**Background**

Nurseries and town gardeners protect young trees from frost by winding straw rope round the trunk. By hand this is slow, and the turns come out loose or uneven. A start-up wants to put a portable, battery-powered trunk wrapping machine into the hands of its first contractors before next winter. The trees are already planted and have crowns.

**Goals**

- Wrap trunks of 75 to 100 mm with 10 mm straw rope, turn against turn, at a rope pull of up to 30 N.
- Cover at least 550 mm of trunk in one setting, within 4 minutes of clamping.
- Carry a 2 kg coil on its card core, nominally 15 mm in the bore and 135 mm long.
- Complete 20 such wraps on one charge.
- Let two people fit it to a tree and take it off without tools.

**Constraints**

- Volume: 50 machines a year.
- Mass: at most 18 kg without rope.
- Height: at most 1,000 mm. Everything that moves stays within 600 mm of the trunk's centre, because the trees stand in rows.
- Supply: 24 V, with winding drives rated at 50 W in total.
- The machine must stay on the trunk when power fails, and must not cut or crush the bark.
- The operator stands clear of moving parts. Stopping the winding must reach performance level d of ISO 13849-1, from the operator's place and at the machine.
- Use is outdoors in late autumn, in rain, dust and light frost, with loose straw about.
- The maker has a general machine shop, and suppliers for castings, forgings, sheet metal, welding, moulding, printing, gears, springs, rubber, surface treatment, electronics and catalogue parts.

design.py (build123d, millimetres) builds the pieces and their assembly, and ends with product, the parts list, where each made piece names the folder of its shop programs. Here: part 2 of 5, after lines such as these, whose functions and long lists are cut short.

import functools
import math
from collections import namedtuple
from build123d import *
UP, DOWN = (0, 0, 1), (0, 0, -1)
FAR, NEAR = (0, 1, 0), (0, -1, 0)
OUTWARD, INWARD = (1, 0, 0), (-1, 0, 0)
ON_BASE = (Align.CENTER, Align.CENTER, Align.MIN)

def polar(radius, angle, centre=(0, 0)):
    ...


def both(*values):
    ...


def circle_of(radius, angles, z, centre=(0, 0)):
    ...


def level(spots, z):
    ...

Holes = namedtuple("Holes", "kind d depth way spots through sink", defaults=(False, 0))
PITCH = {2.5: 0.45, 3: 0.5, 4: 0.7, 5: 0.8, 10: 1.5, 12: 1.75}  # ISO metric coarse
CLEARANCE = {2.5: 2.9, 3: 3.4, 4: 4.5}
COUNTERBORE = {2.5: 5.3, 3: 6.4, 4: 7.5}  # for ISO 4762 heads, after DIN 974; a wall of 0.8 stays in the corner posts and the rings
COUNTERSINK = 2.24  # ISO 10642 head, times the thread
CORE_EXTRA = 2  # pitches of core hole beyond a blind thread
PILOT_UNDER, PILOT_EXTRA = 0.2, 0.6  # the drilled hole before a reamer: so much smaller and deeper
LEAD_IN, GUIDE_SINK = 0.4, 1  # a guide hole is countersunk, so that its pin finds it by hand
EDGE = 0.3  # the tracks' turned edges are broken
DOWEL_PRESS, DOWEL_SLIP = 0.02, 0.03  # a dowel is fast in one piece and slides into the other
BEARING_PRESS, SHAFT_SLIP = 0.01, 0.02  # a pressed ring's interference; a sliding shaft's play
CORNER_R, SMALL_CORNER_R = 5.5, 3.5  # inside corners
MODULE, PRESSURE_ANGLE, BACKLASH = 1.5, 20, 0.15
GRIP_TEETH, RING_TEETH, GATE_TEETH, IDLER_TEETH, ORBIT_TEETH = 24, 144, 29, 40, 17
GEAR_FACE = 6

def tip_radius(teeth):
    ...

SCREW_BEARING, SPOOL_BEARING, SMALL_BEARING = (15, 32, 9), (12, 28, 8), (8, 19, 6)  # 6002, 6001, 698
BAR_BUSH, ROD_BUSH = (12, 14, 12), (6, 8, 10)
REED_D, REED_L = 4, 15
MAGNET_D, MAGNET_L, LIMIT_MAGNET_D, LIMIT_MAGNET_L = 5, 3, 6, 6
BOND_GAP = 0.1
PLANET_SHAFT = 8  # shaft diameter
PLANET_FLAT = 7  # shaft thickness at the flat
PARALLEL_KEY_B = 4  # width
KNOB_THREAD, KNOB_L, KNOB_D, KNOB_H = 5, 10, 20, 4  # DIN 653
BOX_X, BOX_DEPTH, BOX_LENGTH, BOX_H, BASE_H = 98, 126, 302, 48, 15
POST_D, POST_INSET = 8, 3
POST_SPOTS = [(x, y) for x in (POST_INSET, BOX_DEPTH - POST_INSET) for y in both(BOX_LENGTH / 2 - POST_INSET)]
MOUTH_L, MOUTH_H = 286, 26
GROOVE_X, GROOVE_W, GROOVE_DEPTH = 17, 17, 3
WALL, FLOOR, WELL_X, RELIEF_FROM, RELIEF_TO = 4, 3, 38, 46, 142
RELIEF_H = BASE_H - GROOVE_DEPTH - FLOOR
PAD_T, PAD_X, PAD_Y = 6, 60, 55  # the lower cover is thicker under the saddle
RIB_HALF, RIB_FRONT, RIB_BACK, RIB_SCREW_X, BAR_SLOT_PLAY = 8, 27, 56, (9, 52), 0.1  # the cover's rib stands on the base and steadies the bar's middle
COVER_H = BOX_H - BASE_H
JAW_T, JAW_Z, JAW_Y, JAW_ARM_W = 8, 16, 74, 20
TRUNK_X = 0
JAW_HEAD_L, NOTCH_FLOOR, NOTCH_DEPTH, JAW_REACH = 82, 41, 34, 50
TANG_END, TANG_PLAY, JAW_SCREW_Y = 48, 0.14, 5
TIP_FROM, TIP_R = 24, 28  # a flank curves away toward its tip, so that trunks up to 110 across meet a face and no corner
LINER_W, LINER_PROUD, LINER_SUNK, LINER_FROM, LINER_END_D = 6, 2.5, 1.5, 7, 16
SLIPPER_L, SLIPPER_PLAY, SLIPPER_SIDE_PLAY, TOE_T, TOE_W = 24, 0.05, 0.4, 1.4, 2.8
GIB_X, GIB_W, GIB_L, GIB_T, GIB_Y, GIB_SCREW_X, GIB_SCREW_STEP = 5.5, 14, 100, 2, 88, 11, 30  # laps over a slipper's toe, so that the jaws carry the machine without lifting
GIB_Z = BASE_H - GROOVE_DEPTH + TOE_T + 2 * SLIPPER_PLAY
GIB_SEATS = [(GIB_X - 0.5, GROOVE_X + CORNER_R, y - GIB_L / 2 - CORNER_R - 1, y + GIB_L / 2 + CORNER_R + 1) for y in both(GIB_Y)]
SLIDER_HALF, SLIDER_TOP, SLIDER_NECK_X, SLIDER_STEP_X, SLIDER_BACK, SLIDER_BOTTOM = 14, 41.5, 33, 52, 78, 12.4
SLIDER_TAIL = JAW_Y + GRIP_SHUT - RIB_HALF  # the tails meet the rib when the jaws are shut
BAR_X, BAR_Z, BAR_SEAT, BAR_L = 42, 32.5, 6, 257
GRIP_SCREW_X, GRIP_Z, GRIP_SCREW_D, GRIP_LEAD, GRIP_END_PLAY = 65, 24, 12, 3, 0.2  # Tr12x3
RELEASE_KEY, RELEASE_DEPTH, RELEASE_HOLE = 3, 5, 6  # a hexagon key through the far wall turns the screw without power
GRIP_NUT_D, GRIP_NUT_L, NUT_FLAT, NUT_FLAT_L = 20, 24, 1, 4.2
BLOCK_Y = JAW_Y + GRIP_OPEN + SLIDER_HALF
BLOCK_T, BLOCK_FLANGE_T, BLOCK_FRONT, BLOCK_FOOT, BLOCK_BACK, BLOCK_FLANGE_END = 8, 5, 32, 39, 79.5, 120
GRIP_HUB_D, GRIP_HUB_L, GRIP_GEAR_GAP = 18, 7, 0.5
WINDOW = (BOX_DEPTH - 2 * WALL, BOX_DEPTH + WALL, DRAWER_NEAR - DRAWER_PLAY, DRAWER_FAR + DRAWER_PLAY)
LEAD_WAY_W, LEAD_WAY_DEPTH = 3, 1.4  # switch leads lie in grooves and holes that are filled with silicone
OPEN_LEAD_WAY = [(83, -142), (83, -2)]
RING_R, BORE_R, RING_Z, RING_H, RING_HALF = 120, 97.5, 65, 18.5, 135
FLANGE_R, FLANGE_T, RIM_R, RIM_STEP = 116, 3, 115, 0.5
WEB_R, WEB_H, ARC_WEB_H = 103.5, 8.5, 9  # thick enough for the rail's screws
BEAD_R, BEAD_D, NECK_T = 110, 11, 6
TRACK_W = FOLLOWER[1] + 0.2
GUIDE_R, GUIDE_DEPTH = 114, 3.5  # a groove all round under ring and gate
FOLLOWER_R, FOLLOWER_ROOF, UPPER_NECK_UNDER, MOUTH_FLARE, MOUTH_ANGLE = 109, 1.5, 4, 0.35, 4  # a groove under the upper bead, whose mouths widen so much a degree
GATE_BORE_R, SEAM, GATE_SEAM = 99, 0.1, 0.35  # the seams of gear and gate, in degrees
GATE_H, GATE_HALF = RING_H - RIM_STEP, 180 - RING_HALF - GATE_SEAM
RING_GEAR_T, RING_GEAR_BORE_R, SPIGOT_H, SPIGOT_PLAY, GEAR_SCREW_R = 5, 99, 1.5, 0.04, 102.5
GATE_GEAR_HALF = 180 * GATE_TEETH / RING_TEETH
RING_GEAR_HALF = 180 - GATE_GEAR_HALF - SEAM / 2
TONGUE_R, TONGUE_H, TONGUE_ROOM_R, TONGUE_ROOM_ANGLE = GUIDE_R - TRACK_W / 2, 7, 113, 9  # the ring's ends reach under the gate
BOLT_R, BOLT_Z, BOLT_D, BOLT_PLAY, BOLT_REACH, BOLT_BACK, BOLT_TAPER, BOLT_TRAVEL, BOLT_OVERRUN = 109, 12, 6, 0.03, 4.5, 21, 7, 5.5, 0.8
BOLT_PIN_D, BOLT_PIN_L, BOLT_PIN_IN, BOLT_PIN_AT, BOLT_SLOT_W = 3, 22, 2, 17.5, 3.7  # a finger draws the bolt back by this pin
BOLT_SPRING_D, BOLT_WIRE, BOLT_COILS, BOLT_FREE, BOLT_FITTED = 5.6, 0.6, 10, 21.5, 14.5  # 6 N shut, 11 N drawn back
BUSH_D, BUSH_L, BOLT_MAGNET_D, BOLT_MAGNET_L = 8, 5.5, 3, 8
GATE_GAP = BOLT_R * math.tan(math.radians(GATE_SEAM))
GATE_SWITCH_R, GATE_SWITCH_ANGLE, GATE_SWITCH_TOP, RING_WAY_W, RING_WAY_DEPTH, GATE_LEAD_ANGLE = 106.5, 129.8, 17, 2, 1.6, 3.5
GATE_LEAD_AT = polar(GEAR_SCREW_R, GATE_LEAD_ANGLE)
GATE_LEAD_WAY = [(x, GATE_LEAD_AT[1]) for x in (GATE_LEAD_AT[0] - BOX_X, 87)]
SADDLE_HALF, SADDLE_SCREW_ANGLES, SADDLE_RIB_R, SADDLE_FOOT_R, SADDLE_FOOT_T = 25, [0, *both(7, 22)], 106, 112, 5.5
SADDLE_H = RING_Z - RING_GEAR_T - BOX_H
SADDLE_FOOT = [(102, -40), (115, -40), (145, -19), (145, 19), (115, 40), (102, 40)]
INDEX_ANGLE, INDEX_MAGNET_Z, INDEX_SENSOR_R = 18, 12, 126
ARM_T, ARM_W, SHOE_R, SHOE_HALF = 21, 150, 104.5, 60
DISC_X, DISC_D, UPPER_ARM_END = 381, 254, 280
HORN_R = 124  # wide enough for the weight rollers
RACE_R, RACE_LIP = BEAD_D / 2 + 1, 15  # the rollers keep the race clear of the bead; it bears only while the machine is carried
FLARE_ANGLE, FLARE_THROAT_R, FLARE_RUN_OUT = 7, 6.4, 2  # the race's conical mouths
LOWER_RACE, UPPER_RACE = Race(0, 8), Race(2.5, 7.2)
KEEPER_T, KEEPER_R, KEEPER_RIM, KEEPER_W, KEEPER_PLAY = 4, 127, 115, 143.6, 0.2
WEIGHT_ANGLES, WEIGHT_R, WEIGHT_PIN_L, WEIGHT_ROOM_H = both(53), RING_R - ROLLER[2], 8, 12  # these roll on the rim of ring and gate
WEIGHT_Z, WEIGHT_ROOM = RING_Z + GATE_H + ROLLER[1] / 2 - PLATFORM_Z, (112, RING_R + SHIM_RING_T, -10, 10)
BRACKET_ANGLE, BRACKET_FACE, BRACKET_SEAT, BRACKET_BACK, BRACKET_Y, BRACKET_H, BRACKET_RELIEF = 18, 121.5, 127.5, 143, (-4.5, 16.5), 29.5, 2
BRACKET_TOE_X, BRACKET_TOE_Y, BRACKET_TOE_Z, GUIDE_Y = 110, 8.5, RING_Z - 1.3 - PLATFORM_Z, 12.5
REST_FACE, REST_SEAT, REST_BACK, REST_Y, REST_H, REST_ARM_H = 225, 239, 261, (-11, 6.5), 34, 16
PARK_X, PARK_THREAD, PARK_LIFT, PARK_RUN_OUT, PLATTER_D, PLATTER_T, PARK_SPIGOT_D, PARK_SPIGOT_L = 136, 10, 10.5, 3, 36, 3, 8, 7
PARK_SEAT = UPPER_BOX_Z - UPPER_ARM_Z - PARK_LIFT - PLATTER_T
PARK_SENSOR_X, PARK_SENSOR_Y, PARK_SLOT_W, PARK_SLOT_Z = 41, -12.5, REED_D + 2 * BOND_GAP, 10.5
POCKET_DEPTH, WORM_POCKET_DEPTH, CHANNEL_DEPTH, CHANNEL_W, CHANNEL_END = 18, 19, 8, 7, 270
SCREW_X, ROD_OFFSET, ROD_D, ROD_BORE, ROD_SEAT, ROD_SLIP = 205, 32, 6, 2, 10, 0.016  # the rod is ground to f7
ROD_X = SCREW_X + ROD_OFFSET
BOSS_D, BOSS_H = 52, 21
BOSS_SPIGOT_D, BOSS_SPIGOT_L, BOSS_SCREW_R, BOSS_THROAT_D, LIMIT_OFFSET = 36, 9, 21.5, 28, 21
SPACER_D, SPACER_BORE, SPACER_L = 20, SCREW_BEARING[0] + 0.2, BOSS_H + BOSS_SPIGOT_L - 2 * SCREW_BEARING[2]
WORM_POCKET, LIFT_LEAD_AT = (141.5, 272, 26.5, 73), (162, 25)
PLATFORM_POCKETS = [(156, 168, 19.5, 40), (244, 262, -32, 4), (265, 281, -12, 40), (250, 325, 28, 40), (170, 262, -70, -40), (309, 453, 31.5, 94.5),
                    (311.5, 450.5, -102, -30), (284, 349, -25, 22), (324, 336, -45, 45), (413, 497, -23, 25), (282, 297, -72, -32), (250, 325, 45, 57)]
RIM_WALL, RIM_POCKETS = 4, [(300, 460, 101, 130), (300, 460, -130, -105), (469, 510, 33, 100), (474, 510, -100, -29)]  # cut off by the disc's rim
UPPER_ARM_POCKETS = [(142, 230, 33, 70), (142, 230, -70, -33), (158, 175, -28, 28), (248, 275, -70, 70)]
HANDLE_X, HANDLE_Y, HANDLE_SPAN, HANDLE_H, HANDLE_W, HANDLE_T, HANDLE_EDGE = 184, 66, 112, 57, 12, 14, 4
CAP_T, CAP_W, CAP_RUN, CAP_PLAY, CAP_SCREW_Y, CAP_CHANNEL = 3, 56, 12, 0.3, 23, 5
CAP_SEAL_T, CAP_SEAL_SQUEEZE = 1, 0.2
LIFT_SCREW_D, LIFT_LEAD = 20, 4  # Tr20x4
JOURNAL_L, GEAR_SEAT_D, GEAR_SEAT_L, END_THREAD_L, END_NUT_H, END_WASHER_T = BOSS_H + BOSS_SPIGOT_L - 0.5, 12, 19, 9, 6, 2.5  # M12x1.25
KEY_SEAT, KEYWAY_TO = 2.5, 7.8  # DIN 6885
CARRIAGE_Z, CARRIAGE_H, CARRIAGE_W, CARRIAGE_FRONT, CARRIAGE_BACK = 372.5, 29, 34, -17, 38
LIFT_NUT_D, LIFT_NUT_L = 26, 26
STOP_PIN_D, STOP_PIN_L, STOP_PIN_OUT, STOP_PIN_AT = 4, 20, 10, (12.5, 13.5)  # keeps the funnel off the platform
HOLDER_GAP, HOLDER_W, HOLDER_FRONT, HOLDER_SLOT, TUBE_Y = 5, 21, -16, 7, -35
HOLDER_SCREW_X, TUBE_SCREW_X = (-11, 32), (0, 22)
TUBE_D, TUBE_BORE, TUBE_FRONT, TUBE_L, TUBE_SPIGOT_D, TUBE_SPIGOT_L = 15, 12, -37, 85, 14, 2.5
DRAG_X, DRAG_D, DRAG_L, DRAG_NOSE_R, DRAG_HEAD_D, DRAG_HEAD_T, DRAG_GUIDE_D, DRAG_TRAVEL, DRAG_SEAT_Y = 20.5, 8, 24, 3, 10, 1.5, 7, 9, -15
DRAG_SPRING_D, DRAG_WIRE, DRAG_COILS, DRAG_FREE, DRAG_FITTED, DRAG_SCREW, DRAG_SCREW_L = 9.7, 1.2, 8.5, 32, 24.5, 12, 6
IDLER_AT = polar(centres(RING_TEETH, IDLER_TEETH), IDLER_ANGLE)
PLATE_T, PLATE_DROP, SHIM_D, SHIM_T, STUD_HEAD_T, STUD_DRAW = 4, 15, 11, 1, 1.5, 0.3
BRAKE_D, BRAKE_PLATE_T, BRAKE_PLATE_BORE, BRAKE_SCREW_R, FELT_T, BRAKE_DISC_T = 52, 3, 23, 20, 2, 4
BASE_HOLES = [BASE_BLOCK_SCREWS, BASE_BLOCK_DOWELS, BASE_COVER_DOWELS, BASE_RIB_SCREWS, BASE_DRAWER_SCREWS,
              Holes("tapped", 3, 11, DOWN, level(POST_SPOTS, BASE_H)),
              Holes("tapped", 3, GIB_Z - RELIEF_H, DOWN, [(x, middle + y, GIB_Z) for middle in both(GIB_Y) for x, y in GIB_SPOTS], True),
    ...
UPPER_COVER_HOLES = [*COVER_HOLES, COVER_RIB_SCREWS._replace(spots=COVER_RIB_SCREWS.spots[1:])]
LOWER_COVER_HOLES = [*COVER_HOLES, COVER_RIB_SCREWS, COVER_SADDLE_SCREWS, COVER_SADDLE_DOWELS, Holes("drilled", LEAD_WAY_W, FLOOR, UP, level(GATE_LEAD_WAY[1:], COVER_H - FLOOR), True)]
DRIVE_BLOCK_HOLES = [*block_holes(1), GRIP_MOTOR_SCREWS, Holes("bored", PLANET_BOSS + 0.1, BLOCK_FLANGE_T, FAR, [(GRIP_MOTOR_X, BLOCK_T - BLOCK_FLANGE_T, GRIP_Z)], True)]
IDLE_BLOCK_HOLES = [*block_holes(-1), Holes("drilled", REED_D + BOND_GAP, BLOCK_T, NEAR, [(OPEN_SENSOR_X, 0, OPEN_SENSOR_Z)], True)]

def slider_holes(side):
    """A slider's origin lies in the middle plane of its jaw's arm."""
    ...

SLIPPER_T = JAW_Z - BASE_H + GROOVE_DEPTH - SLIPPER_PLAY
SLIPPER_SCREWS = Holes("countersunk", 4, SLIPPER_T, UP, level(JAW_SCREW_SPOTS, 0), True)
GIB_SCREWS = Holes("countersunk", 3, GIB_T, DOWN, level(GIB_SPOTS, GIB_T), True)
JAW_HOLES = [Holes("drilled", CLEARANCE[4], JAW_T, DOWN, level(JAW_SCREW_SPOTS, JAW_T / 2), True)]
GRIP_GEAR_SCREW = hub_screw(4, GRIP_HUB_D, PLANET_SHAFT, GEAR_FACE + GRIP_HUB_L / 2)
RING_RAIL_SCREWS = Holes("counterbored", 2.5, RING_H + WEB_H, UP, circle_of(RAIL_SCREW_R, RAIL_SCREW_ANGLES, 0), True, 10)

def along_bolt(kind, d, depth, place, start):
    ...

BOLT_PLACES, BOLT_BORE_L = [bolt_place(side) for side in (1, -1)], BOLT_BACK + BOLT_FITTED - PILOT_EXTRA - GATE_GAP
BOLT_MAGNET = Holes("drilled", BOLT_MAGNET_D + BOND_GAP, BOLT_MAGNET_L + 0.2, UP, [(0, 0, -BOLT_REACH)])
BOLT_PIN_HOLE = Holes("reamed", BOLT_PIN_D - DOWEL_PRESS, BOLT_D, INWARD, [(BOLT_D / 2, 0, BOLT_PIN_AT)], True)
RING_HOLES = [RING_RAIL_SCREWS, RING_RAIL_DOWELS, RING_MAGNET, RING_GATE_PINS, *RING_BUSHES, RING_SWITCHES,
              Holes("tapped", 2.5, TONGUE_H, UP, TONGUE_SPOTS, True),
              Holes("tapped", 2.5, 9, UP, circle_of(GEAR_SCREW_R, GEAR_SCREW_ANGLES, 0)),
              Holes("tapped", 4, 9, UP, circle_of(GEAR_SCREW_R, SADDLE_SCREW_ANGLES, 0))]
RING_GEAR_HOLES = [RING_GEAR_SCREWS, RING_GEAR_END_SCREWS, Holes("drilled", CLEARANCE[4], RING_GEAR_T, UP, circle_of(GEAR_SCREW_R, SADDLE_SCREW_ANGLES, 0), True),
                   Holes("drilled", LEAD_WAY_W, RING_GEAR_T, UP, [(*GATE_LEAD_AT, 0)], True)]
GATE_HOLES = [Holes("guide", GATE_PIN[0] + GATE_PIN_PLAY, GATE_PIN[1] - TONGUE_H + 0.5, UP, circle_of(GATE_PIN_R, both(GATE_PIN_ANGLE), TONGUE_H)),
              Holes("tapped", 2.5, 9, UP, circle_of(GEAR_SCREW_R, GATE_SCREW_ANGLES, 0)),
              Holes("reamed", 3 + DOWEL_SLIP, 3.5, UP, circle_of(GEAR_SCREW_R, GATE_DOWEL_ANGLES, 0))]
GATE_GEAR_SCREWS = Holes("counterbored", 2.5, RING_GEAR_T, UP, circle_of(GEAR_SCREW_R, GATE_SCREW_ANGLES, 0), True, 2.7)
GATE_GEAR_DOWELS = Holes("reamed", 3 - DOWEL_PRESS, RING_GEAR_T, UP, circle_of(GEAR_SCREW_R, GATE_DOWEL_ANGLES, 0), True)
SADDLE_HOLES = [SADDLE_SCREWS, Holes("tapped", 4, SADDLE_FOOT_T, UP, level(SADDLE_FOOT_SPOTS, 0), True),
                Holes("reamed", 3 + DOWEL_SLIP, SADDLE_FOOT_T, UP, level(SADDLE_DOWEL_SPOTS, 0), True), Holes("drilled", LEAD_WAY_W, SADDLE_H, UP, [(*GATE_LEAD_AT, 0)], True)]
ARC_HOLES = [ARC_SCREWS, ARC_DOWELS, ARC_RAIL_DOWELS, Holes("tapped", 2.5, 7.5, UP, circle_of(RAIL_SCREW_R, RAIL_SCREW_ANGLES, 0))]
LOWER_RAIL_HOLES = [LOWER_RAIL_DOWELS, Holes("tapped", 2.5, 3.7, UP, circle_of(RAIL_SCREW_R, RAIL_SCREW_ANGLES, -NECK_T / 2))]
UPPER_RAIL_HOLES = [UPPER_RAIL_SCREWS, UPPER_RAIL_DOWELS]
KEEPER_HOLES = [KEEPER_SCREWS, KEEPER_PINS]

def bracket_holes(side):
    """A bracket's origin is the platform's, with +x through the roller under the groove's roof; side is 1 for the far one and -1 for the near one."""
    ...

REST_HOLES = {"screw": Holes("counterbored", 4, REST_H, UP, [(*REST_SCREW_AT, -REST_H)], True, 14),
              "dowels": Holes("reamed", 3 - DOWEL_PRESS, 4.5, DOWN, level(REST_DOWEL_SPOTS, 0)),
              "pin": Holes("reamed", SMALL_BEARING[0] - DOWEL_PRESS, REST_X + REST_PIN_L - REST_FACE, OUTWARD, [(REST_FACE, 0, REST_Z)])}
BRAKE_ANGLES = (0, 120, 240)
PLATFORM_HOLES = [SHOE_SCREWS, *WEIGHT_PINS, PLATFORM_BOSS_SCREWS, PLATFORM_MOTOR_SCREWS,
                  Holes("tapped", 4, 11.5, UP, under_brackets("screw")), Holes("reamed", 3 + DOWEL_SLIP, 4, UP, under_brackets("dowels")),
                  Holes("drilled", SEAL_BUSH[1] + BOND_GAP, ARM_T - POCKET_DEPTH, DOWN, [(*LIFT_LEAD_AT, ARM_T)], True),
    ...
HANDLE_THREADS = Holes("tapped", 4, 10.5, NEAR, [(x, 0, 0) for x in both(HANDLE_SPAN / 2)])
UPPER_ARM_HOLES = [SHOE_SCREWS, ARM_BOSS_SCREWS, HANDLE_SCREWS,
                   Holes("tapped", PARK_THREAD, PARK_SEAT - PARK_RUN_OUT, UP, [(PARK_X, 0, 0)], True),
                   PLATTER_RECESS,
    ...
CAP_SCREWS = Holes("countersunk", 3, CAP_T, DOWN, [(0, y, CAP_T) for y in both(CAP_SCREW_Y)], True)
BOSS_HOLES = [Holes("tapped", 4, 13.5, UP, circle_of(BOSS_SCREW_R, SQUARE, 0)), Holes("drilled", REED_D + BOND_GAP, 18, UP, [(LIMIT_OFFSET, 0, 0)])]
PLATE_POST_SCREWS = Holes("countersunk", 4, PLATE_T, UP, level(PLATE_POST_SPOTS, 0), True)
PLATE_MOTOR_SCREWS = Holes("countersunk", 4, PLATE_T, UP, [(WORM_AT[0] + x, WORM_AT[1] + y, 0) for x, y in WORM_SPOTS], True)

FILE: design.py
PLATE_HOLES = [PLATE_POST_SCREWS, PLATE_MOTOR_SCREWS, Holes("reamed", SMALL_BEARING[0], PLATE_T, UP, [(*IDLER_AT, 0)], True),
               Holes("drilled", REED_D + BOND_GAP, PLATE_T, UP, circle_of(INDEX_SENSOR_R, [INDEX_ANGLE], 0), True)]
BRAKE_SCREWS = Holes("countersunk", 3, BRAKE_PLATE_T, UP, circle_of(BRAKE_SCREW_R, BRAKE_ANGLES, 0), True)
CARRIAGE_MID = CARRIAGE_H / 2
CARRIAGE_NUT_SCREW = Holes("tapped", 4, (CARRIAGE_W - LIFT_NUT_D) / 2 + 0.5, NEAR, [(0, CARRIAGE_W / 2, CARRIAGE_MID)], True)
CARRIAGE_STOP_PIN = Holes("reamed", STOP_PIN_D - DOWEL_PRESS, STOP_PIN_L - STOP_PIN_OUT, UP, [(*STOP_PIN_AT, 0)])
CARRIAGE_MAGNETS = [Holes("flat", LIMIT_MAGNET_D + BOND_GAP, LIMIT_MAGNET_L + 0.2, way, [(LIMIT_OFFSET, 0, z)]) for way, z in ((UP, 0), (DOWN, CARRIAGE_H))]
DRAG_MOUTH = (DRAG_X, CARRIAGE_W / 2, CARRIAGE_MID)
CARRIAGE_HOLES = [CARRIAGE_NUT_SCREW, CARRIAGE_STOP_PIN, *CARRIAGE_MAGNETS,
                  Holes("bored", LIFT_NUT_D, LIFT_NUT_L, UP, [(0, 0, 0)]), Holes("milled", LIFT_SCREW_D + 1, CARRIAGE_H, DOWN, [(0, 0, CARRIAGE_H)], True),
                  Holes("reamed", ROD_BUSH[1], CARRIAGE_H, UP, [(ROD_OFFSET, 0, 0)], True),
                  Holes("tapped", DRAG_SCREW, 10, NEAR, [DRAG_MOUTH]), Holes("flat", DRAG_SCREW - PITCH[DRAG_SCREW], CARRIAGE_W / 2 - DRAG_SEAT_Y, NEAR, [DRAG_MOUTH]),
                  Holes("drilled", DRAG_D + 0.2, CARRIAGE_W, NEAR, [DRAG_MOUTH], True),
                  Holes("tapped", 3, 6, FAR, [(x, -CARRIAGE_W / 2, CARRIAGE_MID) for x in HOLDER_SCREW_X])]
HOLDER_BACK = -CARRIAGE_W / 2 - HOLDER_GAP
HOLDER_SCREWS = Holes("counterbored", 3, HOLDER_W, FAR, [(x, HOLDER_BACK - HOLDER_W, CARRIAGE_MID) for x in HOLDER_SCREW_X], True, HOLDER_W - 2)
HOLDER_TUBE_SCREWS = Holes("tapped", 4, CARRIAGE_MID - TUBE_D / 2 + 0.5, UP, [(x, TUBE_Y, 0) for x in TUBE_SCREW_X], True)
HOLDER_HOLES = [HOLDER_SCREWS, HOLDER_TUBE_SCREWS, Holes("drilled", TUBE_D + 0.25, CARRIAGE_BACK - HOLDER_FRONT, INWARD, [(CARRIAGE_BACK, TUBE_Y, CARRIAGE_MID)], True),
                Holes("drilled", DRAG_D + 0.4, TUBE_D / 2, NEAR, [(DRAG_X, HOLDER_BACK, CARRIAGE_MID)], True)]
TUBE_WINDOW = Holes("drilled", DRAG_D + 0.4, TUBE_D / 4, INWARD, [(TUBE_D / 2, 0, DRAG_X - TUBE_FRONT)], True)


# ================================================================ Features that many pieces share
def facing(spot, way):
    """A place at the spot whose -z runs along way."""
    return Plane(origin=spot, z_dir=-Vector(way)).location


def lead_in(d):
    return 0.3 if d > 2.5 else 0.2


def drill(*sets):
    """Cuts sets of holes into the piece that is being built."""
    for holes in sets:
        r, depth = holes.d / 2, holes.depth
        with Locations(*[facing(spot, holes.way) for spot in holes.spots]):
            if holes.kind == "countersunk":
                CounterSinkHole(CLEARANCE[holes.d] / 2, COUNTERSINK * r, depth, 90)
            elif holes.kind == "counterbored":
                CounterBoreHole(CLEARANCE[holes.d] / 2, COUNTERBORE[holes.d] / 2, holes.sink, depth)
            elif holes.kind == "guide":
                CounterSinkHole(r, r + GUIDE_SINK, depth, 90)
            else:
                Hole(r, depth)
            if holes.kind in ("reamed", "bored"):
                lead = lead_in(holes.d)
                Cone(r - lead, r + lead, 2 * lead, align=(Align.CENTER, Align.CENTER, Align.MAX), mode=Mode.SUBTRACT)
            if holes.kind == "tapped" and not holes.through:
                Hole(r - PITCH[holes.d] / 2, depth + CORE_EXTRA * PITCH[holes.d])
            if holes.kind == "reamed" and not holes.through:
                Hole(r - PILOT_UNDER / 2, depth + PILOT_EXTRA)


def outline(points, plane=Plane.XY):
    with BuildSketch(plane) as shape:
        with BuildLine():
            Polyline(*points, close=True)
        make_face()
    return shape.sketch


def turned(points):
    """Half a round piece's section, as (radius, z), ready to be revolved about Z."""
    return outline(points, Plane.XZ)


def band(inner, outer, half):
    """A sector of a ring, half degrees to each side of +x."""
    with BuildSketch() as sector:
        with BuildLine():
            rim, bore = CenterArc((0, 0), outer, -half, 2 * half), CenterArc((0, 0), inner, -half, 2 * half)
            Line(bore @ 0, rim @ 0)
            Line(bore @ 1, rim @ 1)
        make_face()
    return sector.sketch


def pockets(boxes, radius=CORNER_R):
    with BuildSketch() as rooms:
        for x0, x1, y0, y1 in boxes:
            with Locations(((x0 + x1) / 2, (y0 + y1) / 2)):
                RectangleRounded(x1 - x0, y1 - y0, radius)
    return rooms.sketch


def blocks(boxes):
    with BuildSketch() as plan:
        for x0, x1, y0, y1 in boxes:
            with Locations((x0, y0)):
                Rectangle(x1 - x0, y1 - y0, align=Align.MIN)
    return plan.sketch


def lead_way(ends, width=LEAD_WAY_W):
    start, end = map(Vector, ends)
    with BuildSketch() as slot:
        SlotCenterPoint((start + end) / 2, end, width)
    return slot.sketch


def shrunk(box, by):
    x0, x1, y0, y1 = box
    return x0 + by, x1 - by, y0 + by, y1 - by


def lifted(sketch, z):
    return Pos(0, 0, z) * sketch


@functools.cache
def gear_outline(teeth):
    """Involute teeth with one on +x; each flank is the arc through three points of the involute."""
    pitch, tip = MODULE * teeth / 2, tip_radius(teeth)
    base, root = pitch * math.cos(math.radians(PRESSURE_ANGLE)), pitch - 1.25 * MODULE
    foot = max(base, root)

    def half_angle(radius):
        involute = lambda r: math.tan(math.acos(base / r)) - math.acos(base / r)
        return math.degrees((math.pi * MODULE / 2 - BACKLASH) / (2 * pitch) + involute(pitch) - involute(radius))

    step, heel, crest = 360 / teeth, half_angle(foot), half_angle(tip)
    with BuildLine() as tooth:
        for side in (-1, 1):
            ThreePointArc(*[polar(r, side * half_angle(r)) for r in (foot, (foot + tip) / 2, tip)])
            if foot > root:
                Line(polar(root, side * heel), polar(foot, side * heel))
        CenterArc((0, 0), tip, -crest, 2 * crest)
        CenterArc((0, 0), root, heel, step - 2 * heel)
    return Face(Wire([edge.rotate(Axis.Z, k * step) for k in range(teeth) for edge in tooth.edges()]))


def meshing(turn, teeth, toward, mate):
    """How far a gear of mate teeth is turned to mesh with one that is turned by turn and sees it in the direction toward."""
    return toward + 180 + (180 + (toward - turn) * teeth) / mate


def sleeve_section(bore, outside, length, z=0, edge=LEAD_IN):
    r, big = bore / 2, outside / 2
    return turned([(r + edge, z), (big - edge, z), (big, z + edge), (big, z + length - edge), (big - edge, z + length), (r + edge, z + length), (r, z + length - edge), (r, z + edge)])


def spur_gear(teeth, bore, hub_d=0, hub_l=0, set_screw=None, keyed=False):
    with BuildPart() as gear:
        extrude(gear_outline(teeth), amount=GEAR_FACE, dir=UP)
        if hub_l:
            with Locations((0, 0, GEAR_FACE)):
                Cylinder(hub_d / 2, hub_l, align=ON_BASE)
            chamfer(gear.faces().sort_by(Axis.Z)[-1].edges(), LEAD_IN)
        with Locations(facing((0, 0, GEAR_FACE + hub_l), DOWN), facing((0, 0, 0), UP)):
            CounterSinkHole(bore / 2, bore / 2 + LEAD_IN, GEAR_FACE + hub_l, 90)
        if set_screw:
            drill(set_screw)
        if keyed:
            with Locations((KEYWAY_TO / 2, 0, 0)):
                Box(KEYWAY_TO, PARALLEL_KEY_B, GEAR_FACE + hub_l, align=ON_BASE, mode=Mode.SUBTRACT)
    return gear.part


def thread_groove(d, lead, left=False):
    """One turn of an ISO trapezoidal thread's groove, starting at z = 0."""
    r, depth, flank = d / 2, lead / 2 + 0.25, math.tan(math.radians(15))
    half = lead / 4 * (1 + flank)
    section = turned([(r + 0.5, -half - 0.5 * flank), (r + 0.5, half + 0.5 * flank), (r - depth, half - depth * flank), (r - depth, depth * flank - half)])
    return Solid.sweep(section.face(), Wire([Edge.make_helix(lead, lead, r, lefthand=left)]), is_frenet=True)


# ================================================================ Gripper
def box_outline():
    with BuildSketch() as plan:
        with Locations((BOX_DEPTH / 2, 0)):
            Rectangle(BOX_DEPTH, BOX_LENGTH)
        with Locations(*POST_SPOTS):
            Circle(POST_D / 2)
        offset(amount=CORNER_R)
        offset(amount=-CORNER_R)  # the posts blend into the sides
    return plan.sketch


INSIDE_X, INSIDE_Y = BOX_DEPTH - WALL, BOX_LENGTH / 2 - WALL
BESIDE_PAD = [(PAD_X, INSIDE_X, -INSIDE_Y, INSIDE_Y), (WALL, INSIDE_X, PAD_Y, INSIDE_Y), (WALL, INSIDE_X, -INSIDE_Y, -PAD_Y)]
UNDER_GROOVE = [(WALL, WELL_X - WALL, *sorted((side * RELIEF_FROM, side * RELIEF_TO))) for side in (1, -1)]
PARK_SLOT = (PARK_SENSOR_X - PARK_SLOT_W / 2, PARK_SENSOR_X + PARK_SLOT_W / 2, -RIB_HALF - CORNER_R, RIB_HALF + CORNER_R)
BAR_SLOT = (BAR_X - BAR_BUSH[0] / 2 - BAR_SLOT_PLAY, BAR_X + BAR_BUSH[0] / 2 + BAR_SLOT_PLAY, -RIB_HALF, RIB_HALF)
BAR_SLOT_H = BAR_Z + BAR_BUSH[0] / 2 + 0.5 - BASE_H


def round_rib(front):
    """The room on both sides of the rib and behind it."""
    return [(front, INSIDE_X, RIB_HALF, INSIDE_Y), (front, INSIDE_X, -INSIDE_Y, -RIB_HALF), (RIB_BACK, INSIDE_X, -PAD_Y, PAD_Y)]


def make_gripper_base():
    with BuildPart() as base:
        extrude(box_outline(), amount=BASE_H)
        extrude(lifted(pockets(round_rib(WELL_X)), FLOOR), amount=BASE_H, mode=Mode.SUBTRACT)
        with Locations((GROOVE_X + GROOVE_W / 2, 0, BASE_H - GROOVE_DEPTH)):
            Box(GROOVE_W, 2 * BOX_LENGTH, GROOVE_DEPTH, align=ON_BASE, mode=Mode.SUBTRACT)
        extrude(lifted(pockets(GIB_SEATS), GIB_Z), amount=GIB_T, mode=Mode.SUBTRACT)
        extrude(lifted(blocks([PARK_SLOT]), PARK_SLOT_Z), amount=BASE_H, mode=Mode.SUBTRACT)
        extrude(pockets(UNDER_GROOVE), amount=RELIEF_H, mode=Mode.SUBTRACT)
        extrude(lifted(blocks([WINDOW]), FLOOR), amount=BASE_H, mode=Mode.SUBTRACT)
        extrude(lifted(lead_way(OPEN_LEAD_WAY), FLOOR), amount=-LEAD_WAY_DEPTH, mode=Mode.SUBTRACT)
        drill(*BASE_HOLES)
    return base.part


def cover_inside(pad):
    """Under the saddle's pad the rib runs out to the front, as a post in the mouth."""
    return pockets(round_rib(WALL) + [(WALL, RIB_FRONT, -PAD_Y, PAD_Y)] * (not pad))


def cover_mouth(pad):
    spans = [(RIB_HALF, MOUTH_L / 2), (-MOUTH_L / 2, -RIB_HALF)] if pad else [(-MOUTH_L / 2, MOUTH_L / 2)]
    return blocks([(-WALL, 3 * WALL, *span) for span in spans])

def gripper_cover(holes, pad):
    with BuildPart() as cover:
        extrude(box_outline(), amount=COVER_H)
        extrude(cover_inside(pad), amount=COVER_H - (PAD_T if pad else FLOOR), mode=Mode.SUBTRACT)
        if pad:
            extrude(pockets(BESIDE_PAD), amount=COVER_H - FLOOR, mode=Mode.SUBTRACT)
            extrude(lifted(lead_way(GATE_LEAD_WAY), COVER_H), amount=-LEAD_WAY_DEPTH, mode=Mode.SUBTRACT)
        extrude(cover_mouth(pad), amount=MOUTH_H, mode=Mode.SUBTRACT)
        extrude(blocks([WINDOW]), amount=COVER_H - FLOOR, mode=Mode.SUBTRACT)
        extrude(blocks([BAR_SLOT]), amount=BAR_SLOT_H, mode=Mode.SUBTRACT)
        drill(*holes)
    return cover.part


def make_lower_cover():
    return gripper_cover(LOWER_COVER_HOLES, True)


def make_upper_cover():
    return gripper_cover(UPPER_COVER_HOLES, False)


def end_block(side, back, holes):
    knee = BASE_H + 2
    with BuildPart() as block:
        with BuildSketch(Plane.XZ):
            add(outline([(BLOCK_FOOT, FLOOR), (back, FLOOR), (back, SLIDER_TOP), (BLOCK_FRONT, SLIDER_TOP), (BLOCK_FRONT, knee + BLOCK_FOOT - BLOCK_FRONT), (BLOCK_FOOT, knee)]))
        extrude(amount=BLOCK_T, dir=(0, side, 0))
        fillet(block.edges().filter_by(Axis.Y).filter_by_position(Axis.Z, knee - 1, knee + 1), CORNER_R)
        if back > BLOCK_BACK:
            with Locations((BLOCK_BACK, 0, 0)):
                Box(back, BLOCK_T - BLOCK_FLANGE_T, BOX_H, align=Align.MIN, mode=Mode.SUBTRACT)
        drill(*holes)
    return block.part


def make_drive_block():
    return end_block(1, BLOCK_FLANGE_END, DRIVE_BLOCK_HOLES)


def make_idle_block():
    return end_block(-1, BLOCK_BACK, IDLE_BLOCK_HOLES)


def slider(side):
    plan = [(GROOVE_X, SLIDER_HALF), (GROOVE_X, -SLIDER_HALF), (SLIDER_NECK_X, -SLIDER_HALF), (SLIDER_NECK_X, -SLIDER_TAIL),
            (SLIDER_STEP_X, -SLIDER_TAIL), (SLIDER_STEP_X, -SLIDER_HALF), (SLIDER_BACK, -SLIDER_HALF), (SLIDER_BACK, SLIDER_HALF)]
    with BuildPart() as body:
        with BuildSketch(Plane.XY.offset(SLIDER_BOTTOM)) as top:
            add(outline([(x, side * y) for x, y in plan][::side]))
            fillet([top.vertices().sort_by_distance((x, -side * SLIDER_HALF, 0))[0] for x in (SLIDER_NECK_X, SLIDER_STEP_X)], CORNER_R)
        extrude(amount=SLIDER_TOP - SLIDER_BOTTOM, dir=UP)
        with Locations((0, 0, 0), (SLIDER_STEP_X, -side * (SLIDER_HALF + SLIDER_TAIL), 0)):
            Box(2 * SLIDER_STEP_X, 2 * SLIDER_TAIL, JAW_Z, align=ON_BASE, mode=Mode.SUBTRACT)
        extrude(pockets([(0, SLIDER_STEP_X, -JAW_ARM_W / 2, JAW_ARM_W / 2)], SMALL_CORNER_R), amount=JAW_Z + JAW_T, mode=Mode.SUBTRACT)
        drill(*slider_holes(side))
    return body.part


def make_far_slider():
    return slider(1)


def make_near_slider():
    return slider(-1)


# A flank's own frame, about the notch's middle: x runs from the floor toward the tip, and y into the jaw
FLANK = Location((NOTCH_FLOOR / 2, NOTCH_DEPTH - JAW_REACH), -math.degrees(math.atan2(NOTCH_DEPTH, (JAW_HEAD_L - NOTCH_FLOOR) / 2)))
FLANK_SIDES = [Pos(TRUNK_X - BOX_X, 0) * Rot(0, turn, 0) for turn in (0, 180)]


def along_flank(proud, sunk):
    """A strip that follows the flank round its curve, from proud of it to sunk into it."""
    with BuildSketch() as strip:
        add(blocks([(LINER_FROM, TIP_FROM, -proud, sunk)]))
        with Locations(Location((TIP_FROM, TIP_R), -60)):
            add(band(TIP_R - sunk, TIP_R + proud, 30))
    return strip.sketch


def liner_groove():
    """It runs out in an arc at the notch's floor, which stops the liner."""
    with BuildSketch() as groove:
        with Locations((LINER_FROM, LINER_SUNK - LINER_END_D / 2)):
            Circle(LINER_END_D / 2)
        add(blocks([(-LINER_END_D, LINER_FROM, -LINER_PROUD, LINER_END_D)]), mode=Mode.INTERSECT)
        add(along_flank(LINER_PROUD, LINER_SUNK))
    return FLANK * groove.sketch


def jaw_outline(stock=0):
    """Stock widens the arm's two flanks, which are milled after cutting."""
    middle, half = TRUNK_X - BOX_X, (JAW_ARM_W - TANG_PLAY) / 2 + stock
    tip, heel, floor = middle - JAW_HEAD_L / 2, middle + JAW_HEAD_L / 2, NOTCH_DEPTH - JAW_REACH
    with BuildSketch() as plan:
        add(outline([(tip, half), (tip, -JAW_REACH), (middle - NOTCH_FLOOR / 2, floor), (middle + NOTCH_FLOOR / 2, floor), (heel, -JAW_REACH), (heel, -half), (TANG_END, -half), (TANG_END, half)]))
        for side in FLANK_SIDES:
            add(side * FLANK * along_flank(TIP_R / 4, 0), mode=Mode.SUBTRACT)
        fillet(plan.vertices().sort_by_distance((heel, -half, 0))[0], SMALL_CORNER_R)
        fillet(plan.vertices().group_by(Axis.Y)[0], 0.5)
    return plan.sketch


def make_jaw():
    with BuildPart() as jaw:
        extrude(jaw_outline(), amount=JAW_T / 2, both=True)
        for side in FLANK_SIDES:
            extrude(side * liner_groove(), amount=LINER_W / 2, both=True, mode=Mode.SUBTRACT)
        drill(*JAW_HOLES)
    return jaw.part


def liner_outline():
    with BuildSketch() as plan:
        add(liner_groove())
        Rectangle(JAW_HEAD_L, 4 * JAW_REACH, mode=Mode.INTERSECT)
    return plan.sketch


def make_jaw_liner():
    with BuildPart() as liner:
        extrude(liner_outline(), amount=LINER_W / 2, both=True)
    return liner.part


def make_slipper():
    with BuildPart() as slipper:
        with BuildSketch():
            with Locations((GROOVE_X + GROOVE_W / 2, 0)):
                RectangleRounded(GROOVE_W - 2 * SLIPPER_SIDE_PLAY, SLIPPER_L, 1.5)
        extrude(amount=SLIPPER_T)
        with Locations((GROOVE_X + SLIPPER_SIDE_PLAY, 0, TOE_T)):
            Box(2 * TOE_W, 2 * SLIPPER_L, SLIPPER_T, align=ON_BASE, mode=Mode.SUBTRACT)
        drill(SLIPPER_SCREWS)
    return slipper.part


def gib_outline():
    return pockets([(GIB_X, GIB_X + GIB_W, -GIB_L / 2, GIB_L / 2)], GIB_T)


def make_gib():
    with BuildPart() as gib:
        extrude(gib_outline(), amount=GIB_T)
        drill(GIB_SCREWS)
    return gib.part


def make_grip_gear():
    return spur_gear(GRIP_TEETH, PLANET_SHAFT, GRIP_HUB_D, GRIP_HUB_L, GRIP_GEAR_SCREW)


def make_grip_screw():
    """Right hand toward +z, left hand toward -z, both running out at the shoulders; the drive end has a flat like the motor's shaft, and a socket for a key."""
    r, journal, seat, shoulder = GRIP_SCREW_D / 2, (SMALL_BEARING[0] + BEARING_PRESS / 2) / 2, (PLANET_SHAFT - SHAFT_SLIP) / 2, BLOCK_Y - GRIP_END_PLAY
    idle, step, driven = -BLOCK_Y - BLOCK_T, BLOCK_Y + SMALL_BEARING[2], BLOCK_Y + BLOCK_T + GRIP_GEAR_GAP + GRIP_HUB_L + GEAR_FACE
    turns = range(math.ceil(shoulder / GRIP_LEAD))
    with BuildPart() as screw:
        revolve(turned([(0, idle), (journal - LEAD_IN, idle), (journal, idle + LEAD_IN), (journal, -shoulder), (r, -shoulder), (r, shoulder), (journal, shoulder),
                        (journal, step), (seat, step), (seat, driven - LEAD_IN), (seat - LEAD_IN, driven), (0, driven)]), Axis.Z)
        with Locations((PLANET_FLAT, 0, BLOCK_Y + BLOCK_T)):
            Box(PLANET_SHAFT, PLANET_SHAFT, driven, align=ON_BASE, mode=Mode.SUBTRACT)
        cut_socket(RELEASE_KEY, driven, RELEASE_DEPTH)
        with Locations(*[Location((0, 0, GRIP_LEAD * (k + 1)), 90) for k in turns]):
            add(thread_groove(GRIP_SCREW_D, GRIP_LEAD), mode=Mode.SUBTRACT)
        with Locations(*[Location((0, 0, -GRIP_LEAD * (k + 2)), 90) for k in turns]):
            add(thread_groove(GRIP_SCREW_D, GRIP_LEAD, True), mode=Mode.SUBTRACT)
    return screw.part


def screw_nut(thread, d, length, flat_z):
    with BuildPart() as nut:
        revolve(sleeve_section(thread + 0.1, d - 0.04, length), Axis.Z)
        with Locations((d - NUT_FLAT, 0, flat_z)):
            Box(d, d, NUT_FLAT_L, mode=Mode.SUBTRACT)  # the set screw's tip stands in this notch
    return nut.part


def make_grip_nut():
    return screw_nut(GRIP_SCREW_D, GRIP_NUT_D, GRIP_NUT_L, GRIP_NUT_L / 2)


def make_guide_bar():
    return make_dowel(BAR_BUSH[0] - SHAFT_SLIP, BAR_L)


# ================================================================ Tracks
SPIGOT_R, RING_TOP, ARC_TOP = RING_GEAR_BORE_R - SPIGOT_PLAY, RING_H + WEB_H, ARC_WEB_H + FLANGE_T
SPIGOT_SECTION = [(BORE_R, EDGE - SPIGOT_H), (BORE_R + EDGE, -SPIGOT_H), (SPIGOT_R - LEAD_IN, -SPIGOT_H), (SPIGOT_R, LEAD_IN - SPIGOT_H), (SPIGOT_R, 0)]
RIM_SECTION = [(RING_R, GATE_H - EDGE), (RING_R - EDGE, GATE_H), (RIM_R, GATE_H), (RIM_R - RIM_STEP, RING_H), (WEB_R, RING_H), (WEB_R, RING_TOP - EDGE), (WEB_R - EDGE, RING_TOP)]
LOWER_RING_SECTION = [*SPIGOT_SECTION, (RING_R - EDGE, 0), (RING_R, EDGE), *RIM_SECTION, (BORE_R + EDGE, RING_TOP), (BORE_R, RING_TOP - EDGE)]
TONGUE_SECTION = [*SPIGOT_SECTION, (TONGUE_R, 0), (TONGUE_R, TONGUE_H), (BORE_R, TONGUE_H)]
ARC_WEB_SECTION = [(WEB_R - EDGE, 0), (WEB_R, EDGE), (WEB_R, ARC_WEB_H), (FLANGE_R - EDGE, ARC_WEB_H), (FLANGE_R, ARC_WEB_H + EDGE)]
UPPER_ARC_SECTION = [(BORE_R, EDGE), (BORE_R + EDGE, 0), *ARC_WEB_SECTION, (FLANGE_R, ARC_TOP - EDGE), (FLANGE_R - EDGE, ARC_TOP), (BORE_R + EDGE, ARC_TOP), (BORE_R, ARC_TOP - EDGE)]


def sweep_round(section, half=RING_HALF):
    revolve(Rot(0, 0, -half) * section, Axis.Z, 2 * half)


def groove(radius, half):
    return band(radius - TRACK_W / 2, radius + TRACK_W / 2, half)


def ring_lead_way():
    with BuildSketch() as way:
        SlotArc(CenterArc((0, 0), GATE_SWITCH_R, -GATE_SWITCH_ANGLE, 2 * GATE_SWITCH_ANGLE, mode=Mode.PRIVATE), RING_WAY_W)
        add(lead_way([GATE_LEAD_AT, polar(GATE_SWITCH_R, GATE_LEAD_ANGLE)]))
    return way.sketch


def make_lower_ring():
    with BuildPart() as ring:
        sweep_round(turned(LOWER_RING_SECTION))
        sweep_round(turned(TONGUE_SECTION), RING_GEAR_HALF)
        extrude(groove(GUIDE_R, RING_HALF + 1), amount=GUIDE_DEPTH, dir=UP, mode=Mode.SUBTRACT)
        extrude(ring_lead_way(), amount=RING_WAY_DEPTH, dir=UP, mode=Mode.SUBTRACT)
        drill(*RING_HOLES)
        drill(Holes("flat", COUNTERBORE[RING_RAIL_SCREWS.d], SPIGOT_H, DOWN, RING_RAIL_SCREWS.spots))  # the counterbores run out through the spigot's flank
    return ring.part


def make_upper_arc():
    with BuildPart() as arc:
        sweep_round(turned(UPPER_ARC_SECTION))
        drill(*ARC_HOLES)
    return arc.part


def rail_section(under):
    with BuildSketch(Plane.XZ) as section:
        with Locations((BEAD_R, 0)):
            Circle(BEAD_D / 2)
        add(blocks([(BORE_R, BEAD_R, -under, NECK_T / 2)]))
        chamfer(section.vertices().group_by(Axis.X)[0], EDGE)
    return section.sketch


def make_lower_bead_rail():
    with BuildPart() as rail:
        sweep_round(rail_section(NECK_T / 2))
        drill(*LOWER_RAIL_HOLES)
    return rail.part


def follower_groove():
    with BuildSketch() as plan:
        add(groove(FOLLOWER_R, RING_HALF))
        for side in (1, -1):
            mouth = [polar(FOLLOWER_R + way * (TRACK_W / 2 + MOUTH_FLARE * run), side * (RING_HALF - MOUTH_ANGLE + run)) for way in (1, -1) for run in (0, MOUTH_ANGLE + 1)[::way]]
            add(outline(mouth[::side]))
    return plan.sketch


def make_upper_bead_rail():
    with BuildPart() as rail:
        sweep_round(rail_section(UPPER_NECK_UNDER))
        extrude(lifted(follower_groove(), FOLLOWER_ROOF), amount=BEAD_D, dir=DOWN, mode=Mode.SUBTRACT)
        drill(*UPPER_RAIL_HOLES)
    return rail.part


def tongue_rooms():
    with BuildSketch() as rooms:
        with Locations(*[Rot(0, 0, angle) for angle in both(180 - RING_HALF)]):
            add(band(BORE_R - CORNER_R, TONGUE_ROOM_R, TONGUE_ROOM_ANGLE))
        fillet(rooms.vertices(), SMALL_CORNER_R)
    return rooms.sketch


def bolt_bore(place):
    return along_bolt("reamed", BOLT_D, BOLT_BORE_L, place, GATE_GAP)


def bolt_slot(place):
    """For the bolt's pin; it ends where the bolt is drawn right back, and keeps the bolt in when the gate is off."""
    first, last = BOLT_PIN_AT - BOLT_OVERRUN - BOLT_PIN_D / 2, BOLT_PIN_AT + BOLT_TRAVEL + BOLT_PIN_D / 2
    with BuildSketch(Plane.YZ.offset(BOLT_D / 3)) as slot:
        with Locations((0, (first + last) / 2)):
            SlotOverall(last - first, BOLT_SLOT_W, rotation=90)
    return place * slot.sketch


def make_gate():
    with BuildPart() as gate:
        extrude(band(GATE_BORE_R, RING_R, GATE_HALF), amount=GATE_H, dir=UP)
        extrude(groove(GUIDE_R, GATE_HALF + 1), amount=GUIDE_DEPTH, dir=UP, mode=Mode.SUBTRACT)
        extrude(tongue_rooms(), amount=TONGUE_H, dir=UP, mode=Mode.SUBTRACT)
        for place in BOLT_PLACES:
            extrude(bolt_slot(place), amount=BOLT_PIN_L, dir=Plane(place).x_dir, mode=Mode.SUBTRACT)
            drill(bolt_bore(place))
        drill(*GATE_HOLES)
    return gate.part


def nose_radius(z):
    return (BOLT_D - BOLT_PLAY) / 2 + (z - GATE_GAP) * math.tan(math.radians(BOLT_TAPER))


BOLT_SECTION = [(0, -BOLT_REACH), (nose_radius(-BOLT_REACH), -BOLT_REACH), (nose_radius(GATE_GAP), GATE_GAP), (nose_radius(GATE_GAP), BOLT_BACK), (0, BOLT_BACK)]
BUSH_SECTION = [(nose_radius(-BUSH_L), -BUSH_L), (BUSH_D / 2, -BUSH_L), (BUSH_D / 2, 0), (nose_radius(-LEAD_IN) + LEAD_IN, 0), (nose_radius(-LEAD_IN), -LEAD_IN)]


def make_gate_bolt():
    with BuildPart() as bolt:
        revolve(turned(BOLT_SECTION), Axis.Z)
        drill(BOLT_MAGNET, BOLT_PIN_HOLE)
    return bolt.part


def make_gate_bush():
    with BuildPart() as bush:
        revolve(turned(BUSH_SECTION), Axis.Z)
    return bush.part


def make_bolt_spring():
    return make_washer(BOLT_SPRING_D - 2 * BOLT_WIRE, BOLT_SPRING_D, BOLT_FITTED)


def gear_segment(half, holes):
    with BuildPart() as segment:
        with BuildSketch():
            add(gear_outline(RING_TEETH))
            add(band(RING_GEAR_BORE_R, RING_R, half), mode=Mode.INTERSECT)
        extrude(amount=RING_GEAR_T, dir=UP)
        drill(*holes)
    return segment.part


def make_ring_gear():
    """Its ends lie under the ring's tongues."""
    return gear_segment(RING_GEAR_HALF, RING_GEAR_HOLES)


def make_gate_gear():
    return gear_segment(GATE_GEAR_HALF - SEAM / 2, [GATE_GEAR_SCREWS, GATE_GEAR_DOWELS])


def make_saddle():
    with BuildPart() as saddle:
        with BuildSketch() as foot:
            add(outline(SADDLE_FOOT))
            add(band(BORE_R, SADDLE_FOOT_R, SADDLE_HALF))
            fillet(foot.vertices().filter_by(lambda v: abs(abs(v.Y) - SADDLE_FOOT[-1][1]) < 1e-6), SMALL_CORNER_R)
        extrude(amount=SADDLE_FOOT_T, dir=UP)
        extrude(band(BORE_R, SADDLE_RIB_R, SADDLE_HALF), amount=SADDLE_H, dir=UP)
        drill(*SADDLE_HOLES)
    return saddle.part


# ================================================================ Platform and upper arm
def keeper_outline(play=0):
    """With play, the recess that takes the keeper; it runs out at the shoe's bore and ends."""
    half_w, rim = KEEPER_W / 2 + play, KEEPER_RIM + play
    with BuildSketch() as plan:
        add(band(BEAD_R, KEEPER_R + play, SHOE_HALF))
        Rectangle(4 * KEEPER_R, 2 * half_w, mode=Mode.INTERSECT)
        add(band(SHOE_R - 20 * play, rim, SHOE_HALF + 20 * play))
        fillet(plan.vertices().filter_by(lambda v: abs(abs(v.Y) - half_w) < 1e-6), SMALL_CORNER_R + 0.5)
    return plan.sketch


FLARE_L = 2 * BEAD_R * math.sin(math.radians(FLARE_ANGLE / 2))


def flare_radius(race, along):
    return FLARE_THROAT_R + (race.mouth_r - FLARE_THROAT_R) * along / FLARE_L


def flare_plane(race, side):
    """Its z runs from the throat out along the race's chord, and its x points up."""
    throat, mouth = [Vector(*polar(BEAD_R, side * angle), ARM_T / 2 + race.rise) for angle in (SHOE_HALF - FLARE_ANGLE, SHOE_HALF)]
    return Plane(throat, x_dir=UP, z_dir=mouth - throat)


def cut_race(race):
    """The race round the bead, open below and flared at both mouths."""
    middle, lip = ARM_T / 2 + race.rise, RACE_LIP + race.rise
    inner = BEAD_R - math.sqrt(RACE_R ** 2 - (lip - middle) ** 2)
    with BuildSketch(Plane.XZ, mode=Mode.PRIVATE) as section:
        with BuildLine():
            Polyline((inner, lip), (BORE_R, lip), (BORE_R, -1), (BEAD_R + RACE_R, -1), (BEAD_R + RACE_R, middle))
            ThreePointArc((BEAD_R + RACE_R, middle), (BEAD_R, middle + RACE_R), (inner, lip))
        make_face()
    revolve(Rot(0, 0, -SHOE_HALF - 2) * section.sketch, Axis.Z, 2 * SHOE_HALF + 4, mode=Mode.SUBTRACT)
    length = FLARE_L + FLARE_RUN_OUT
    wide = flare_radius(race, length)
    half_section = outline([(0, 0), (FLARE_THROAT_R, 0), (wide, length), (0, length)], Plane.YZ)
    with BuildPart(mode=Mode.PRIVATE) as flare:
        revolve(half_section, Axis.Z, -180)
        extrude(outline([(-FLARE_THROAT_R, 0), (FLARE_THROAT_R, 0), (wide, length), (-wide, length)], Plane.YZ), amount=ARM_T, dir=INWARD)
    for side in (1, -1):
        add(flare_plane(race, side).location * flare.part, mode=Mode.SUBTRACT)


def make_keeper():
    with BuildPart() as keeper:
        extrude(keeper_outline(), amount=KEEPER_T, dir=UP)
        drill(*KEEPER_HOLES)
    return keeper.part


def arm_outline(end, disc):
    with BuildSketch() as plan:
        Rectangle(end, ARM_W, align=(Align.MIN, Align.CENTER))
        Circle(SHOE_R, mode=Mode.SUBTRACT)
        add(band(SHOE_R, HORN_R, SHOE_HALF))
        if disc:
            with Locations((DISC_X, 0)):
                Circle(DISC_D / 2)
        fillet(plan.vertices().filter_by(lambda v: abs(abs(v.Y) - ARM_W / 2) < 1e-6 and SHOE_R + 1 < math.hypot(v.X, v.Y) and v.X < end - 1), CORNER_R)
    return plan.sketch


def cut_shoe(race):
    extrude(keeper_outline(KEEPER_PLAY), amount=KEEPER_T, dir=UP, mode=Mode.SUBTRACT)
    cut_race(race)


def weight_rooms():
    with BuildSketch() as rooms:
        with Locations(*[Rot(0, 0, angle) for angle in WEIGHT_ANGLES]):
            add(pockets([WEIGHT_ROOM], SMALL_CORNER_R))
    return rooms.sketch


def lead_channel(z, end):
    """The way from the limit switch, past the guide rod's mouth, to end."""
    start = SCREW_X + LIMIT_OFFSET
    with BuildSketch(Plane.XY.offset(z), mode=Mode.PRIVATE) as slot:
        with Locations(((start + end) / 2, 0)):
            SlotCenterToCenter(end - start, CHANNEL_W)
    return slot.sketch


def rim_pockets():
    with BuildSketch() as rooms:
        add(blocks(RIM_POCKETS))
        with Locations((DISC_X, 0)):
            Circle(DISC_D / 2 - RIM_WALL, mode=Mode.INTERSECT)
        fillet(rooms.vertices(), CORNER_R)
    return rooms.sketch


def make_platform():
    with BuildPart() as platform:
        extrude(arm_outline(DISC_X, True), amount=ARM_T, dir=UP)
        cut_shoe(LOWER_RACE)
        extrude(weight_rooms(), amount=WEIGHT_ROOM_H, dir=UP, mode=Mode.SUBTRACT)
        extrude(pockets([WORM_POCKET]), amount=WORM_POCKET_DEPTH, mode=Mode.SUBTRACT)
        extrude(pockets(PLATFORM_POCKETS), amount=POCKET_DEPTH, mode=Mode.SUBTRACT)
        extrude(rim_pockets(), amount=POCKET_DEPTH, dir=UP, mode=Mode.SUBTRACT)
        extrude(lead_channel(0, CHANNEL_END), amount=CHANNEL_DEPTH, mode=Mode.SUBTRACT)
        drill(*PLATFORM_HOLES)
    return platform.part


def cap_outline(play=0):
    with BuildSketch() as plan:
        with Locations((CAP_RUN / 2, 0)):
            SlotCenterToCenter(CAP_RUN, CAP_W + 2 * play)
    return plan.sketch


def make_upper_arm():
    with BuildPart() as arm:
        extrude(arm_outline(UPPER_ARM_END, False), amount=ARM_T, dir=UP)
        cut_shoe(UPPER_RACE)
        extrude(pockets(UPPER_ARM_POCKETS), amount=POCKET_DEPTH, mode=Mode.SUBTRACT)
        extrude(Pos(SCREW_X, 0, ARM_T) * cap_outline(CAP_PLAY), amount=-CAP_T, mode=Mode.SUBTRACT)
        extrude(lead_channel(ARM_T - CAP_T, ROD_X), amount=-CAP_CHANNEL, mode=Mode.SUBTRACT)
        drill(*UPPER_ARM_HOLES)
    return arm.part


def make_arm_cap():
    with BuildPart() as cap:
        extrude(cap_outline(), amount=CAP_T)
        drill(CAP_SCREWS)
    return cap.part


def cap_seal_outline():
    with BuildSketch() as plan:
        add(cap_outline())
        Circle(BOSS_THROAT_D / 2, mode=Mode.SUBTRACT)
        with Locations(*level(CAP_SCREWS.spots, 0)):
            Circle(CLEARANCE[3] / 2, mode=Mode.SUBTRACT)
    return plan.sketch

def make_cap_seal():
    with BuildPart() as seal:
        extrude(cap_seal_outline(), amount=CAP_SEAL_T, dir=UP)
    return seal.part


def handle_outline():
    """x runs along the grip, and y up to the arm's underside."""
    half = (HANDLE_SPAN + HANDLE_W) / 2
    bow = (-half, half, -HANDLE_H, HANDLE_H)
    with BuildSketch() as plan:
        add(pockets([bow], 2 * CORNER_R))
        add(pockets([shrunk(bow, HANDLE_W)]), mode=Mode.SUBTRACT)
        add(blocks([(-half, half, -HANDLE_H, 0)]), mode=Mode.INTERSECT)
    return plan.sketch


def make_handle():
    with BuildPart() as handle:
        extrude(lifted(handle_outline(), -HANDLE_T / 2), amount=HANDLE_T, dir=UP)
        rims = handle.edges().filter_by_position(Axis.Y, -HANDLE_H - 1, -1).group_by(Axis.Z)
        fillet(rims[0] + rims[-1], HANDLE_EDGE)
        drill(HANDLE_THREADS)
    return handle.part


def roller_bracket(side):
    first, last = sorted(side * y for y in BRACKET_Y)
    with BuildPart() as bracket:
        with BuildSketch(Plane.XY.offset(-BRACKET_H)) as foot:
            add(blocks([(BRACKET_FACE, BRACKET_BACK, first, last), (BRACKET_TOE_X, BRACKET_BACK, *sorted((side * BRACKET_TOE_Y, side * BRACKET_Y[1])))]))
            fillet(foot.vertices().sort_by_distance((BRACKET_FACE, side * BRACKET_TOE_Y, 0))[0], CORNER_R)
        extrude(amount=BRACKET_H + BRACKET_TOE_Z, dir=UP)
        extrude(lifted(blocks([(BRACKET_FACE, BRACKET_BACK, first, last)]), -BRACKET_H), amount=BRACKET_H - BRACKET_RELIEF, dir=UP)
        extrude(blocks([(BRACKET_SEAT, BRACKET_BACK, first, last)]), amount=BRACKET_RELIEF, dir=DOWN)
        drill(*bracket_holes(side).values())
    return bracket.part


def make_far_bracket():
    return roller_bracket(1)


def make_near_bracket():
    return roller_bracket(-1)


def make_rest_bracket():
    knee = REST_ARM_H - REST_H
    with BuildPart() as bracket:
        with BuildSketch(Plane.XZ.offset(-REST_Y[0])) as side:
            add(outline([(REST_FACE, -REST_H), (REST_BACK, -REST_H), (REST_BACK, 0), (REST_SEAT, 0), (REST_SEAT, knee), (REST_FACE, knee)]))
            fillet(side.vertices().sort_by_distance((REST_SEAT, knee, 0))[0], CORNER_R)
        extrude(amount=REST_Y[1] - REST_Y[0], dir=FAR)
        drill(*REST_HOLES.values())
    return bracket.part


PARK_END, PARK_TIP = -PARK_SEAT - PARK_LIFT, PLATTER_T + PARK_SPIGOT_L
PARK_SECTION = [(0, PARK_END), (PARK_THREAD / 2 - 1, PARK_END), (PARK_THREAD / 2, PARK_END + 1), (PARK_THREAD / 2, 0), (PLATTER_D / 2, 0), (PLATTER_D / 2, PLATTER_T),
                (PARK_SPIGOT_D / 2, PLATTER_T), (PARK_SPIGOT_D / 2, PARK_TIP - 0.8), (PARK_SPIGOT_D / 2 - 0.8, PARK_TIP), (0, PARK_TIP)]
PARK_KNOB_THREAD = Holes("tapped", KNOB_THREAD, KNOB_L + 1.5, UP, [(0, 0, PARK_END)])
PARK_MAGNET = Holes("drilled", MAGNET_D + BOND_GAP, MAGNET_L + 0.2, DOWN, [(0, 0, PARK_TIP)])


def make_parking_screw():
    with BuildPart() as screw:
        revolve(turned(PARK_SECTION), Axis.Z)
        drill(PARK_KNOB_THREAD, PARK_MAGNET)
    return screw.part


# ================================================================ Lift
def boss_section():
    seat, throat, spigot, rim, width, e = (SCREW_BEARING[1] - BEARING_PRESS) / 2, BOSS_THROAT_D / 2, BOSS_SPIGOT_D / 2 - 0.02, BOSS_D / 2, SCREW_BEARING[2], LEAD_IN
    low = -BOSS_SPIGOT_L
    return [(seat + e, low), (spigot - e, low), (spigot, low + e), (spigot, 0), (rim, 0), (rim, BOSS_H - e), (rim - e, BOSS_H), (seat + e, BOSS_H), (seat, BOSS_H - e),
            (seat, BOSS_H - width), (throat, BOSS_H - width), (throat, low + width), (seat, low + width), (seat, low + e)]


def make_screw_boss():
    with BuildPart() as boss:
        revolve(turned(boss_section()), Axis.Z)
        drill(*BOSS_HOLES)
    return boss.part


def make_sleeve(bore, outside, length, edge=LEAD_IN):
    with BuildPart() as sleeve:
        revolve(sleeve_section(bore, outside, length, edge=edge), Axis.Z)
    return sleeve.part


def make_bearing_spacer():
    return make_sleeve(SPACER_BORE, SPACER_D, SPACER_L)


KEY_Z = -JOURNAL_L - GEAR_SEAT_L / 2
